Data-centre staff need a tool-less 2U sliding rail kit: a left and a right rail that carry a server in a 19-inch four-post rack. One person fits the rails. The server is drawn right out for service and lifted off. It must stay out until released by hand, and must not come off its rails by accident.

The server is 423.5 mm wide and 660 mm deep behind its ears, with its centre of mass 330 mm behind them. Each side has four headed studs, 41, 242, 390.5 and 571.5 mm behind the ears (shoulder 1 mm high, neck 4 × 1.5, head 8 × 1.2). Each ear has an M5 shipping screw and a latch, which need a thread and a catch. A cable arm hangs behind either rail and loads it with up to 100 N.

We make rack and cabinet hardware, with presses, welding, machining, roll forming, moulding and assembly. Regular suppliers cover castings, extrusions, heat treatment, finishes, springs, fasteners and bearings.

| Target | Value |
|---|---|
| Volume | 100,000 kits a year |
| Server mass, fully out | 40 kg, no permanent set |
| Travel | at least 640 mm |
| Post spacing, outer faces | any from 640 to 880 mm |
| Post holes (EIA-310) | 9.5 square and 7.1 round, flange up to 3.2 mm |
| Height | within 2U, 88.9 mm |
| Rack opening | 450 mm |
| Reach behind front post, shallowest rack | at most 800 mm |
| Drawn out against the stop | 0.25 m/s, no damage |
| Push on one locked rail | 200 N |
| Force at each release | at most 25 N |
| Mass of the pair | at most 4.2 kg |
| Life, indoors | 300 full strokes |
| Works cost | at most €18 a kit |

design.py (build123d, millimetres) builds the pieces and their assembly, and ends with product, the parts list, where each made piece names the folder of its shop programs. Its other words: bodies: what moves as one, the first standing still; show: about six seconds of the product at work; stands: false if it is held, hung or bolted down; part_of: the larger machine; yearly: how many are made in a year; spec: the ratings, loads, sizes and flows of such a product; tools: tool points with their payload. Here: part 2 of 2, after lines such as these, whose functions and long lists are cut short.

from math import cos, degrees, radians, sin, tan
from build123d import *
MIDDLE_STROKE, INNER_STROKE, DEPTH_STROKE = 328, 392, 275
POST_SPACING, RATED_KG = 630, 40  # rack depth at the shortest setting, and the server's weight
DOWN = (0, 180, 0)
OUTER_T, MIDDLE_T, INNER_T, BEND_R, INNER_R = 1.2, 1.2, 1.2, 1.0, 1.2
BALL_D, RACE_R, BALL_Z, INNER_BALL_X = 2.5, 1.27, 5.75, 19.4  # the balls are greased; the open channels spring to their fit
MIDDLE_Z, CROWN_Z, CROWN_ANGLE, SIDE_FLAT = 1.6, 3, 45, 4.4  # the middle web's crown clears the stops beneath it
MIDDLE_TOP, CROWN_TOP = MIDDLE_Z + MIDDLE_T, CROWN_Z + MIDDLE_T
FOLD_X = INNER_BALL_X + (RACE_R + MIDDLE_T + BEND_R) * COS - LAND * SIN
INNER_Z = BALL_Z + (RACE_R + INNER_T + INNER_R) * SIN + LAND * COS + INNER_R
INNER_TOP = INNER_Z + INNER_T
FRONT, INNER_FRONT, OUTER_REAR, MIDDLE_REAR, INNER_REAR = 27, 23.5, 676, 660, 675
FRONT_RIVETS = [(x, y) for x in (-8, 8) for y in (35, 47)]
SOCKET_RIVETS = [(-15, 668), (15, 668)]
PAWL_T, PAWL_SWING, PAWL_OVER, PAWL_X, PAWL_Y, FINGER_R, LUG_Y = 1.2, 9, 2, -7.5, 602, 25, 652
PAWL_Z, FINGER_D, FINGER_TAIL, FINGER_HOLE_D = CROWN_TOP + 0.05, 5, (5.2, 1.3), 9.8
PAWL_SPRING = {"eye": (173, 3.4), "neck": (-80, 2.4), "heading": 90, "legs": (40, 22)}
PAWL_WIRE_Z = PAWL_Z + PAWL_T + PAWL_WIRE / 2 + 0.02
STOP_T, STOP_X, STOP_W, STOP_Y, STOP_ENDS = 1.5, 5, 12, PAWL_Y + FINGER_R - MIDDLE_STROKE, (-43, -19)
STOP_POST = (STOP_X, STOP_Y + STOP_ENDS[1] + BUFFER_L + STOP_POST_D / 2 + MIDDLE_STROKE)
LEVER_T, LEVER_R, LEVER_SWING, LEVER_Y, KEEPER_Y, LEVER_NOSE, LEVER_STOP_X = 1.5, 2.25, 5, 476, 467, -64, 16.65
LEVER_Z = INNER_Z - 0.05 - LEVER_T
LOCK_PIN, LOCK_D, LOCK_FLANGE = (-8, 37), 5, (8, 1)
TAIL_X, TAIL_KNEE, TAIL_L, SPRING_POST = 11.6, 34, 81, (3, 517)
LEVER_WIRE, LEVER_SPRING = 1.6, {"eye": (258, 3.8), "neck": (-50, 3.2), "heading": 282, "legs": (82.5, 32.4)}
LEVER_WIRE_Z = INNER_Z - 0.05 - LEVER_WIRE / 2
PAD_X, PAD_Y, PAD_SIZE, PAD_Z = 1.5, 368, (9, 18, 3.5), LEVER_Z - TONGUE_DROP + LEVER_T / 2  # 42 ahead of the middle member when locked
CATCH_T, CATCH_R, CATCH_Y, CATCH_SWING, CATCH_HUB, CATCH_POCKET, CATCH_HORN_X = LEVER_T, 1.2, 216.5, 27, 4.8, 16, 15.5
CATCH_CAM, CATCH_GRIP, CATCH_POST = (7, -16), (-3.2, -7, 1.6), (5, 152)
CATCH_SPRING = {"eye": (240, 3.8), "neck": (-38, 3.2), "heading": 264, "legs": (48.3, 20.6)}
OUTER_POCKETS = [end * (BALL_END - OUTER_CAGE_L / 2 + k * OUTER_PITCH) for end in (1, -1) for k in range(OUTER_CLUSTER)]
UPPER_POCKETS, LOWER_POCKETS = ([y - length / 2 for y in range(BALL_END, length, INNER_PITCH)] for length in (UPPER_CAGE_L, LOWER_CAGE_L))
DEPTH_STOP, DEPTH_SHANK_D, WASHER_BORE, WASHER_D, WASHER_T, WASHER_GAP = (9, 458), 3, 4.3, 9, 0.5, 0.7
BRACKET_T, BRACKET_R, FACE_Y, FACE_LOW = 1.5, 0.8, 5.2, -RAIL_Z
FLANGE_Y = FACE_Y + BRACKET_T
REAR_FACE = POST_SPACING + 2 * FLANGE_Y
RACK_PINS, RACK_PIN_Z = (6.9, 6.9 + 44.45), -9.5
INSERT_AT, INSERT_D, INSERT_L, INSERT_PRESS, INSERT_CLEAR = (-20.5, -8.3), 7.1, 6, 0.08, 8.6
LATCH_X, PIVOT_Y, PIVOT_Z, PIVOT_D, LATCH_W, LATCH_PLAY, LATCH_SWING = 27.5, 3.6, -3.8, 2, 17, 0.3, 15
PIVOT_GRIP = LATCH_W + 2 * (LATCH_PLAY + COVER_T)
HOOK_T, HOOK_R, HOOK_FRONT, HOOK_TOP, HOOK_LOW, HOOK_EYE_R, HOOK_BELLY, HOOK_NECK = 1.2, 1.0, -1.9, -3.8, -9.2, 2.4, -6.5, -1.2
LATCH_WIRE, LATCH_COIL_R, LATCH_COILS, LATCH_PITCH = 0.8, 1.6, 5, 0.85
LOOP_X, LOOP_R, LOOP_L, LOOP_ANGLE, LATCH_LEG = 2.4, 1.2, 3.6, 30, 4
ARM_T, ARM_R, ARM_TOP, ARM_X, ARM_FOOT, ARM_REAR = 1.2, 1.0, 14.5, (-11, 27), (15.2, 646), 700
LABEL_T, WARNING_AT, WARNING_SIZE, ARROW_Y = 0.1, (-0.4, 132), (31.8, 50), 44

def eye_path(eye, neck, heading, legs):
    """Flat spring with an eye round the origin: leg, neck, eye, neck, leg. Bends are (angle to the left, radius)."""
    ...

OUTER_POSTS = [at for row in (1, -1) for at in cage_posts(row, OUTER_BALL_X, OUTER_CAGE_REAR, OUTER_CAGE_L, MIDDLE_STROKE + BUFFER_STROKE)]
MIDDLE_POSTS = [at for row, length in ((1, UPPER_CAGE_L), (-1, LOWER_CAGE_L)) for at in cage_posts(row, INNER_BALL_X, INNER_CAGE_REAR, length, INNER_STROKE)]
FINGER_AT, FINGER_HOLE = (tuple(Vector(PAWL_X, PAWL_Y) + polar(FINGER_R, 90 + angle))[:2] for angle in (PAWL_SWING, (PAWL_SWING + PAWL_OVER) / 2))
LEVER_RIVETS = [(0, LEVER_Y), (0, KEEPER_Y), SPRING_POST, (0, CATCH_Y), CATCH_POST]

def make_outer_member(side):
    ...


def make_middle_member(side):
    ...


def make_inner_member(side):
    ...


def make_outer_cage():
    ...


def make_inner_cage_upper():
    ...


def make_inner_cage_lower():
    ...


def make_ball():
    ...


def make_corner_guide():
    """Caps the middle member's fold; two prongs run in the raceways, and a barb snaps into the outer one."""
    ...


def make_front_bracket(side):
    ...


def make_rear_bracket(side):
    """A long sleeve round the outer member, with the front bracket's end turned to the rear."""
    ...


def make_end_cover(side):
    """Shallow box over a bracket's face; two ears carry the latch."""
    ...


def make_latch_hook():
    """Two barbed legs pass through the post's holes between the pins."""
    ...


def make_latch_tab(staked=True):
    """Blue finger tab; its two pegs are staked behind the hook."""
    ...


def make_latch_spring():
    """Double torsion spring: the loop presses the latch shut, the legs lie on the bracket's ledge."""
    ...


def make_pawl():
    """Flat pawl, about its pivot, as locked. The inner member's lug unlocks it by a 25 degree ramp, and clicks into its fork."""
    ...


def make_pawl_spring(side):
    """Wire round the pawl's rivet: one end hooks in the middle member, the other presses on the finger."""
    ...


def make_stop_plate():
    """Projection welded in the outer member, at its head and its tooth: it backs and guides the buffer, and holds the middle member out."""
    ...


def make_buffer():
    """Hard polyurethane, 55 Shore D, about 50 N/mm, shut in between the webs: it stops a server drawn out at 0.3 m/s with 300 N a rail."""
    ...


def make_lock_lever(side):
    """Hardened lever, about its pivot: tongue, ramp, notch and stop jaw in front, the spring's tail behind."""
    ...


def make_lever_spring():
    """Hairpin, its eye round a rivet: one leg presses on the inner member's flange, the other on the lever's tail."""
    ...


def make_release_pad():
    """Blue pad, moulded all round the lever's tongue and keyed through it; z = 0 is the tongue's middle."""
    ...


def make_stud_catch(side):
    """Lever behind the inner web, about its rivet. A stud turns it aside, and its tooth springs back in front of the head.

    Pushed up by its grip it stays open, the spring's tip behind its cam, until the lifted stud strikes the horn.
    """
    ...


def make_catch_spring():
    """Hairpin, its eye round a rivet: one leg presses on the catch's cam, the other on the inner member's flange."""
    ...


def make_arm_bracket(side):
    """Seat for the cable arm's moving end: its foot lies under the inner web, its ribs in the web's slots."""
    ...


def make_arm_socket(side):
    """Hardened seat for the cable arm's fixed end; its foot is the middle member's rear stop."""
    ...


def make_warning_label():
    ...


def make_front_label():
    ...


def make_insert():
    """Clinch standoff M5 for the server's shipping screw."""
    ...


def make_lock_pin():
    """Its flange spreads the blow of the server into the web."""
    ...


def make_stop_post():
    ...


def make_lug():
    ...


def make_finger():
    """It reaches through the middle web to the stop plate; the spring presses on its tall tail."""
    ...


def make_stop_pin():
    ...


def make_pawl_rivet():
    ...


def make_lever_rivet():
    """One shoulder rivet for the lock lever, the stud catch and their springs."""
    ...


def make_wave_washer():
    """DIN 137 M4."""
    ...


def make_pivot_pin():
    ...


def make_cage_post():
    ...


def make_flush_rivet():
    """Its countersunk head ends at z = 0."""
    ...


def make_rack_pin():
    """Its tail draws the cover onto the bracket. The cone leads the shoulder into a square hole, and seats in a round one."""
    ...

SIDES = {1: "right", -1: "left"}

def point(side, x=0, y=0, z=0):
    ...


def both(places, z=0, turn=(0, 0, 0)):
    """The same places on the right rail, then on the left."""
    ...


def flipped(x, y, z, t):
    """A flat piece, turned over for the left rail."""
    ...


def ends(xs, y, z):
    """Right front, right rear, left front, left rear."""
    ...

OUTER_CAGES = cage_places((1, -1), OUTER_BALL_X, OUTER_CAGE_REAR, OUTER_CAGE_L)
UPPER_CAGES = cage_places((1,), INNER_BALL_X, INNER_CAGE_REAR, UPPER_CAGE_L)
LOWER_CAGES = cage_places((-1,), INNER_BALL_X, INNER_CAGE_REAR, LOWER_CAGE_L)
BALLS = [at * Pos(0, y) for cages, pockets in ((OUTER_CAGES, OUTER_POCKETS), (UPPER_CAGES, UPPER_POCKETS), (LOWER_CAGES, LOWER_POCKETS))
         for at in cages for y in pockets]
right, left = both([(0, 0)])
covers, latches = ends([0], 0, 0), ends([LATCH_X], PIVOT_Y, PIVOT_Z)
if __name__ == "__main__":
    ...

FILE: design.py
    mouths = Pos(0, FRONT, BALL_Z), Location((0, MIDDLE_REAR, BALL_Z), (0, 0, 180))
    ball, right_cover, left_cover = make_ball(), make_end_cover(1), make_end_cover(-1)

    outer_cage, upper_cage, lower_cage = make_outer_cage(), make_inner_cage_upper(), make_inner_cage_lower()
    hook, tab, spring, pivot, rack_pin = make_latch_hook(), make_latch_tab(), make_latch_spring(), make_pivot_pin(), make_rack_pin()
    guide, rivet, post, lever_rivet = make_corner_guide(), make_flush_rivet(), make_cage_post(), make_lever_rivet()
    assembly = Compound(children=[
        right * make_outer_member(1),  # Outer member right-1
        left * make_outer_member(-1),  # Outer member left-1
        right * make_middle_member(1),  # Middle member right-1
        left * make_middle_member(-1),  # Middle member left-1
        right * make_inner_member(1),  # Inner member right-1
        left * make_inner_member(-1),  # Inner member left-1
        *[at * outer_cage for at in OUTER_CAGES],  # Outer cage
        *[at * upper_cage for at in UPPER_CAGES],  # Inner cage upper
        *[at * lower_cage for at in LOWER_CAGES],  # Inner cage lower
        *[at * ball for at in BALLS],  # Ball
        *[rail * end * Rot(0, turn, 0) * Pos(FOLD_X, 0) * guide for rail in (right, left) for end in mouths for turn in (0, 180)],  # Corner guide
        right * make_front_bracket(1),  # Front bracket right-1
        left * make_front_bracket(-1),  # Front bracket left-1
        right * make_rear_bracket(1),  # Rear bracket right-1
        left * make_rear_bracket(-1),  # Rear bracket left-1
        covers[0] * right_cover,  # End cover right-1
        covers[1] * left_cover,  # End cover left-2
        covers[2] * left_cover,  # End cover left-1
        covers[3] * right_cover,  # End cover right-2
        *[at * Rot(-90, 0, 0) * rack_pin for at in ends(RACK_PINS, FLANGE_Y, RACK_PIN_Z)],  # Rack pin
        *[at * hook for at in latches],  # Latch hook
        *[at * tab for at in latches],  # Latch tab
        *[at * spring for at in latches],  # Latch spring
        *[Pos(at.position) * Rot(0, -90 * side, 0) * Pos(0, 0, PIVOT_GRIP / 2) * pivot for at, side in zip(latches, (1, 1, -1, -1))],  # Pivot pin
        *[at * make_insert() for at in both([(INSERT_AT[0], FLANGE_Y)], INSERT_AT[1], (90, 0, 0))],  # Insert
        *[at * rivet for at in both(FRONT_RIVETS, -BRACKET_T, DOWN) + both(SOCKET_RIVETS, 0, DOWN)],  # Flush rivet
        *[at * post for at in both(OUTER_POSTS, OUTER_T) + both(MIDDLE_POSTS, MIDDLE_TOP)],  # Cage post
        *[at * make_stop_plate() for at in flipped(0, STOP_Y, OUTER_T, STOP_T)],  # Stop plate
        *[at * make_buffer() for at in both([(STOP_X, STOP_Y + STOP_ENDS[1])], OUTER_T)],  # Buffer
        *[at * make_stop_post() for at in both([STOP_POST], CROWN_Z, DOWN)],  # Stop post
        *[at * make_lock_pin() for at in both([LOCK_PIN], CROWN_TOP)],  # Lock pin

        *[at * Rot(0, 0, PAWL_SWING) * make_pawl() for at in flipped(PAWL_X, PAWL_Y, PAWL_Z, PAWL_T)],  # Pawl
        *[at * make_pawl_rivet() for at in both([(PAWL_X, PAWL_Y)], CROWN_TOP)],  # Pawl rivet
        right * Pos(PAWL_X, PAWL_Y, PAWL_WIRE_Z) * make_pawl_spring(1),  # Pawl spring right-1
        left * Pos(-PAWL_X, PAWL_Y, PAWL_WIRE_Z) * make_pawl_spring(-1),  # Pawl spring left-1
        *[at * make_finger() for at in both([FINGER_AT], PAWL_Z, DOWN)],  # Finger
        *[at * make_stop_pin() for at in both([DEPTH_STOP], 0, DOWN)],  # Stop pin
        *[at * make_wave_washer() for at in both([DEPTH_STOP], -BRACKET_T - (WASHER_GAP + WASHER_T) / 2)],  # Wave washer
        *[at * make_lug() for at in both([(0, LUG_Y)], INNER_Z - ARM_T, DOWN)],  # Lug
        right * Pos(0, LEVER_Y, LEVER_Z) * make_lock_lever(1),  # Lock lever right-1
        left * Pos(0, LEVER_Y, LEVER_Z) * make_lock_lever(-1),  # Lock lever left-1
        *[at * make_lever_spring() for at in flipped(*SPRING_POST, LEVER_WIRE_Z, 0)],  # Lever spring
        *[at * make_release_pad() for at in both([(PAD_X, PAD_Y)], PAD_Z)],  # Release pad
        *[at * lever_rivet for at in both(LEVER_RIVETS, INNER_Z, DOWN)],  # Lever rivet
        right * Pos(0, CATCH_Y, LEVER_Z) * make_stud_catch(1),  # Stud catch right-1
        left * Pos(0, CATCH_Y, LEVER_Z) * make_stud_catch(-1),  # Stud catch left-1
        *[at * make_catch_spring() for at in flipped(*CATCH_POST, LEVER_WIRE_Z, 0)],  # Catch spring
        right * make_arm_bracket(1),  # Arm bracket right-1
        left * make_arm_bracket(-1),  # Arm bracket left-1
        right * make_arm_socket(1),  # Arm socket right-1
        left * make_arm_socket(-1),  # Arm socket left-1
        *[at * make_warning_label() for at in flipped(*WARNING_AT, INNER_TOP, LABEL_T)],  # Warning label
        *[at * make_front_label() for at in flipped(0, ARROW_Y, INNER_TOP, LABEL_T)],  # Front label
    ])

UP, BELOW, FORWARD, REARWARD = [0, 0, 1], [0, 0, -1], [0, -1, 0], [0, 1, 0]


def put(copies, way, travel, **more):
    return {"put": copies if isinstance(copies, list) else [copies], "from": way, "travel": travel, **more}


def joint(name, kind, on, at, axis, travel=None, **more):
    return {"name": name, "type": kind, "on": on, "moves": name, "at": at, "axis": axis, **({"range": [0, travel]} if travel else {}), **more}


def rail(side):
    """Bodies, joins, joints and order of assembly of one rail."""
    hand = SIDES[side]

    def own(name, count=1, skip=0):
        return [f"{name}-{skip + count * (side < 0) + n + 1}" for n in range(count)]

    def at(x, y, z):
        return point(side, x, y, z)

    def tip(spring, post, z, end):
        return at(*tuple(Vector(post) + eye_path(**spring) @ end)[:2], z)

    outer, middle, inner, front, rear, catch, lever, arm, socket, pawl_spring = (f"{name} {hand}-1" for name in (
        "Outer member", "Middle member", "Inner member", "Front bracket", "Rear bracket", "Stud catch", "Lock lever",
        "Arm bracket", "Arm socket", "Pawl spring"))
    pawl, pawl_rivet, finger, lug, plate, buffer, stop_post, depth_stop, washer, insert = (own(name)[0] for name in (
        "Pawl", "Pawl rivet", "Finger", "Lug", "Stop plate", "Buffer", "Stop post", "Stop pin", "Wave washer", "Insert"))
    lever_spring, catch_spring, pad, lock_pin = (own(name)[0] for name in ("Lever spring", "Catch spring", "Release pad", "Lock pin"))
    guides, outer_posts, middle_posts, lever_rivets = own("Corner guide", 4), own("Cage post", 4), own("Cage post", 4, 8), own("Lever rivet", 5)
    labels = own("Warning label") + own("Front label")
    front_rivets, socket_rivets = own("Flush rivet", 4), own("Flush rivet", 2, 8)
    covers, rack_pins = [f"End cover {hand}-1", f"End cover {SIDES[-side]}-2"], own("Rack pin", 4)
    hooks, tabs, springs, pivots = (own(name, 2) for name in ("Latch hook", "Latch tab", "Latch spring", "Pivot pin"))
    slide, stage, lift, sync, keep, depth = (f"{hand} {name}" for name in ("inner", "middle", "lever", "pawl", "catch", "depth"))
    n_outer, n_upper, n_lower = len(OUTER_POCKETS), len(UPPER_POCKETS), len(LOWER_POCKETS)
    outer_balls = own("Ball", 2 * n_outer)

    bodies = {stage: [middle, lock_pin, stop_post, pawl_rivet, pawl_spring, *middle_posts, *guides],
              slide: [inner, arm, lug, lever_spring, catch_spring, *lever_rivets, *labels],
              sync: [pawl, finger], lift: [lever, pad], keep: [catch], depth: [rear, covers[1], pivots[1], springs[1], *rack_pins[2:]]}
    riveted = ((front_rivets, [outer, front]), (socket_rivets, [outer, socket]), ([depth_stop, *outer_posts], [outer]), ([finger], [pawl]),
               ([lock_pin, stop_post, pawl_rivet, *middle_posts], [middle]), (lever_rivets, [inner]), ([lug], [inner, arm]))
    joins = [[pin, sheet, "stake"] for pins, sheets in riveted for pin in pins for sheet in sheets]
    joins += [[guide, middle, "snap"] for guide in guides] + [[label, inner, "glue"] for label in labels]
    joins += [[pad, lever, "overmould"], [buffer, plate, "press"], [arm, inner, "weld"], [plate, outer, "weld"]]  # two resistance welds each
    joins += [[insert, front, "press"]]
    joints = [joint(stage, "slide", "frame", at(0, FRONT, BALL_Z), FORWARD, MIDDLE_STROKE),
              # the inner member locks at full stroke, and comes back only with the lever lifted
              joint(slide, "slide", stage, at(0, FRONT, BALL_Z), FORWARD, INNER_STROKE, after={stage: MIDDLE_STROKE}),
              joint(sync, "hinge", stage, at(PAWL_X, PAWL_Y, PAWL_Z), [0, 0, -side], range=[-PAWL_OVER, PAWL_SWING]),
              joint(lift, "hinge", slide, at(0, LEVER_Y, LEVER_Z), [0, 0, side], LEVER_SWING),
              joint(keep, "hinge", slide, at(0, CATCH_Y, LEVER_Z), [0, 0, side], CATCH_SWING),
              joint(depth, "slide", "frame", at(0, DEPTH_STOP[1], BALL_Z), REARWARD, DEPTH_STROKE, holds_by=[washer, rear])]
    stops = [(stage, 0, middle, socket), (stage, MIDDLE_STROKE, stop_post, buffer), (slide, 0, lug, pawl), (slide, INNER_STROKE, lever, lock_pin),
             (depth, 0, rear, depth_stop), (depth, DEPTH_STROKE, rear, depth_stop), (sync, -PAWL_OVER, finger, middle), (sync, PAWL_SWING, finger, middle),
             (lift, 0, lever, inner), (lift, LEVER_SWING, lever, inner), (keep, 0, catch, inner), (keep, CATCH_SWING, catch, inner)]
    pawl_tips = [tip(PAWL_SPRING, (PAWL_X, PAWL_Y), PAWL_WIRE_Z, end) for end in (0, 1)]
    lever_tips = [tip(LEVER_SPRING, SPRING_POST, LEVER_WIRE_Z, end) for end in (0, 1)]
    catch_tips = [tip(CATCH_SPRING, CATCH_POST, LEVER_WIRE_Z, end) for end in (1, 0)]
    sprung = [(pawl_spring, stage, pawl_tips[0], sync, pawl_tips[1]), (lever_spring, slide, lever_tips[0], lift, lever_tips[1]),
              (catch_spring, slide, catch_tips[0], keep, catch_tips[1])]
    couples, order, lay = [], [], {stage: [], slide: []}

    outer_stage, inner_stage = ("frame", stage, MIDDLE_STROKE, outer, middle), (stage, slide, INNER_STROKE, middle, inner)
    for retainer, balls, row, (base, drive, stroke, track, runner) in (
            (own("Outer cage", 2)[0], outer_balls[:n_outer], 1, outer_stage),
            (own("Outer cage", 2)[1], outer_balls[n_outer:], -1, outer_stage),
            (own("Inner cage upper")[0], own("Ball", n_upper, 4 * n_outer), 1, inner_stage),
            (own("Inner cage lower")[0], own("Ball", n_lower, 4 * n_outer + 2 * n_upper), -1, inner_stage)):
        carrier, roller = (f"{drive} {'upper' if row > 0 else 'lower'} {name}" for name in ("cage", "ball"))
        centre = list(BALLS[int(balls[0].split("-")[1]) - 1].position)
        bodies |= {carrier: [retainer, *balls[1:]], roller: balls[:1]}
        joints += [joint(carrier, "slide", base, centre, FORWARD, stroke / 2), joint(roller, "hinge", carrier, centre, [0, 0, side * row])]
        couples += [{"follows": follows, "drive": drive, "ratio": ratio, "between": [balls[0], member], "friction": True, "planet": True}
                    for follows, ratio, member in ((carrier, 0.5, track), (roller, degrees(1 / BALL_D), runner))]
        order.append({"group": carrier, "steps": [{"put": [retainer]}, put(balls, [side * row, 0, 0], 4)]})
        lay[drive].append({"put": [f"@{carrier}"], "path": [[0, 0, 0.3], [-4 * side * row, 0, 1.5], [0, 0, 10]]})

    for n, (end, bracket, body, way) in enumerate((("front", front, "frame", -1), ("rear", rear, depth, 1))):
        latch, y, pins = f"{hand} {end} latch", n * REAR_FACE - way * PIVOT_Y, rack_pins[2 * n:2 * n + 2]
        bodies[latch] = [hooks[n], tabs[n]]
        joins += [[tabs[n], hooks[n], "stake"], [pivots[n], covers[n], "stake"]]
        joins += [[pin, sheet, "stake"] for pin in pins for sheet in (bracket, covers[n])]
        joints.append(joint(latch, "hinge", body, at(LATCH_X, y, PIVOT_Z), [way, 0, 0], LATCH_SWING))
        stops += [(latch, angle, hooks[n], bracket) for angle in (0, LATCH_SWING)]
        sprung.append((springs[n], body, at(LATCH_X + LOOP_X + LATCH_COILS * LATCH_PITCH, y - way * LATCH_LEG, PIVOT_Z - LATCH_COIL_R),
                       latch, at(LATCH_X, y - way * (HOOK_FRONT - LATCH_WIRE / 2), PIVOT_Z - LOOP_L)))
        order += [
            {"group": latch, "steps": [
                {"put": [hooks[n]]}, put(tabs[n], [0, way, 0], 8), put(springs[n], UP, 12), put(covers[n], BELOW, 20),
                {"put": [pivots[n]], "path": [[-side * 22, 0, 0], [0, -way * 10, 0]]}]},
            {"group": f"{hand} {end} end", "steps": [
                {"put": [bracket]}, *([] if n else [put(insert, REARWARD, 10)]), put(f"@{latch}", [0, way, 0], 25), put(pins, [0, -way, 0], 12)]}]

    drawn_out = {copy: [0, -200, 0] for body in (slide, lift, keep) for copy in bodies[body]}
    drawn_back = {copy: [0, 20, 0] for copy in (  # a guide's barbed prong can bend only outside the outer member
        outer, plate, buffer, front, insert, covers[0], hooks[0], tabs[0], springs[0], pivots[0], *outer_posts, *front_rivets, *rack_pins[:2])}
    order += [
        {"group": lift, "steps": [{"put": [lever]}, put(pad, FORWARD, 20)]},  # the pad is moulded on, not put on
        {"group": sync, "steps": [{"put": [pawl]}, put(finger, BELOW, 10)]},
        {"group": slide, "steps": [
            {"put": [inner]}, put(arm, REARWARD, 35),
            *[{"put": [spring], "path": [[way * side, 0, 0], [0, 0, -10]]} for spring, way in ((lever_spring, 1), (catch_spring, -1))],
            put(catch, BELOW, 10), put(f"@{lift}", BELOW, 10), put([lug, *lever_rivets], BELOW, 10), put(labels, UP, 5)]},
        {"group": stage, "steps": [  # each cage rolls along as its member is fed in
            {"put": [middle]}, put([lock_pin, *middle_posts], UP, 12), put(stop_post, BELOW, 10), *lay[slide], put(f"@{slide}", REARWARD, MIDDLE_REAR),
            *[put(copy, UP, 12, aside=drawn_out) for copy in (f"@{sync}", pawl_spring, pawl_rivet)], put(guides[2:], REARWARD, 35)]},
        {"group": f"{hand} rail", "steps": [
            {"put": [outer]}, put(plate, UP, 10), put([buffer, *outer_posts], UP, 10), put(f"@{hand} front end", BELOW, 12), put(front_rivets, BELOW, 8),
            *lay[stage], put(f"@{stage}", REARWARD, OUTER_REAR), put(guides[:2], FORWARD, 18, aside=drawn_back),
            put(socket, REARWARD, 25), put(socket_rivets, BELOW, 8),
            put(f"@{hand} rear end", REARWARD, OUTER_REAR), put(washer, BELOW, 5), put(depth_stop, BELOW, 8)]},
        put(f"@{hand} rail", UP, 50)]
    return {
        "bodies": bodies, "joins": joins, "joints": joints, "couples": couples, "order": order,
        "mounted": [front, *rack_pins],  # nothing is bolted: the pins carry the rail, and the hooks keep it on the posts
        "stops": [{"joint": name, "at": value, "between": pair} for name, value, *pair in stops],
        "springs": [{"copy": copy, "from": [body, start], "to": [other, tip]} for copy, body, start, other, tip in sprung],
        "followers": [{"joint": sync, "between": [pawl, lug], "toward": 1}, {"joint": lift, "between": [lever, lock_pin], "toward": -1}],
        "carries": [{"on": [inner], "newtons": 10 * RATED_KG / 2, "way": [-side, 0, 0]}]}  # in the rack, the rail stands on its edge


def made(name, material, finish, **more):
    return {name: {"folder": name.lower().replace(" ", "_"), "material": material, "finish": finish, **more}}


ZINC, BLUE, STRIP, SHEET, WIRE = "zinc steel", "#6078b8 plastic", "structural steel S355", "steel DC01", "cold-heading steel C10C"
SPRING, TEMPERED, BOLT, ACETAL = "stainless spring steel 301", "steel C45", "bolt steel 23MnB4", "acetal (POM)"
pieces = {"Ball": {"bought": "BALL 2.5"}, "Insert": {"bought": "STANDOFF M5x6"}, "Wave washer": {"bought": "DIN137 M4"}}
for hand in SIDES.values():
    for name in ("Outer member", "Middle member", "Inner member", "Arm bracket", "Stud catch"):
        pieces |= made(f"{name} {hand}", STRIP, ZINC)
    for name in ("Front bracket", "Rear bracket", "End cover"):
        pieces |= made(f"{name} {hand}", SHEET, ZINC)
    for name in ("Arm socket", "Lock lever"):
        pieces |= made(f"{name} {hand}", TEMPERED, ZINC)
    pieces |= made(f"Pawl spring {hand}", SPRING, "stainless steel")
for name in ("Rack pin", "Flush rivet", "Cage post", "Lock pin", "Stop post", "Pawl rivet", "Finger", "Stop pin", "Lug", "Lever rivet"):
    pieces |= made(name, WIRE, ZINC, set=True)
for name in ("Outer cage", "Inner cage upper", "Inner cage lower"):
    pieces |= made(name, ACETAL, "black plastic")
for name in ("Latch spring", "Lever spring", "Catch spring"):
    pieces |= made(name, SPRING, "stainless steel")
pieces |= (made("Latch hook", STRIP, ZINC) | made("Pivot pin", BOLT, ZINC, set=True) | made("Pawl", TEMPERED, ZINC)
           | made("Stop plate", STRIP, ZINC) | made("Buffer", "TPU", "black plastic")
           | made("Latch tab", ACETAL, BLUE, set=True) | made("Release pad", ACETAL, BLUE) | made("Corner guide", ACETAL, "#b8b4ac plastic")
           | made("Warning label", "PET", "#c8be3c plastic") | made("Front label", "PET", "#55545c plastic"))
right_rail, left_rail = rail(1), rail(-1)

product = {
    "name": "Tool-less 2U sliding rail kit",
    "yearly": 100000,
    "pieces": pieces,
    # the rails are two separate units, which only the rack makes one frame
    "bodies": {"frame": ["Outer member right-1", "Outer member left-1"], **right_rail["bodies"], **left_rail["bodies"]},
    **{key: right_rail[key] + left_rail[key] for key in right_rail if key != "bodies"},
    "stands": False,
    "part_of": "19-inch four-post rack",
    "show": [{"move": {f"{hand} {name}": value for hand in SIDES.values() for name, value in moves.items()}, "seconds": seconds}
             for moves, seconds in (({"depth": DEPTH_STROKE / 2, "front latch": LATCH_SWING, "rear latch": LATCH_SWING}, 1.2),
                                    ({"front latch": 0, "rear latch": 0}, 0.5), ({"middle": MIDDLE_STROKE}, 1.7),
                                    ({"inner": INNER_STROKE}, 2), ({"catch": CATCH_SWING}, 0.6))],
    "spec": {"rated_kg": RATED_KG, "grams": 3650, "mates": [["Front bracket right-1", "rack 19 rail"]],
             # a rail comes off by both its latches, front and rear, once the server is lifted out
             "swap": {"pull": FORWARD, "grip": "Latch tab-1", "release": "right front latch", "tools": False}},
}
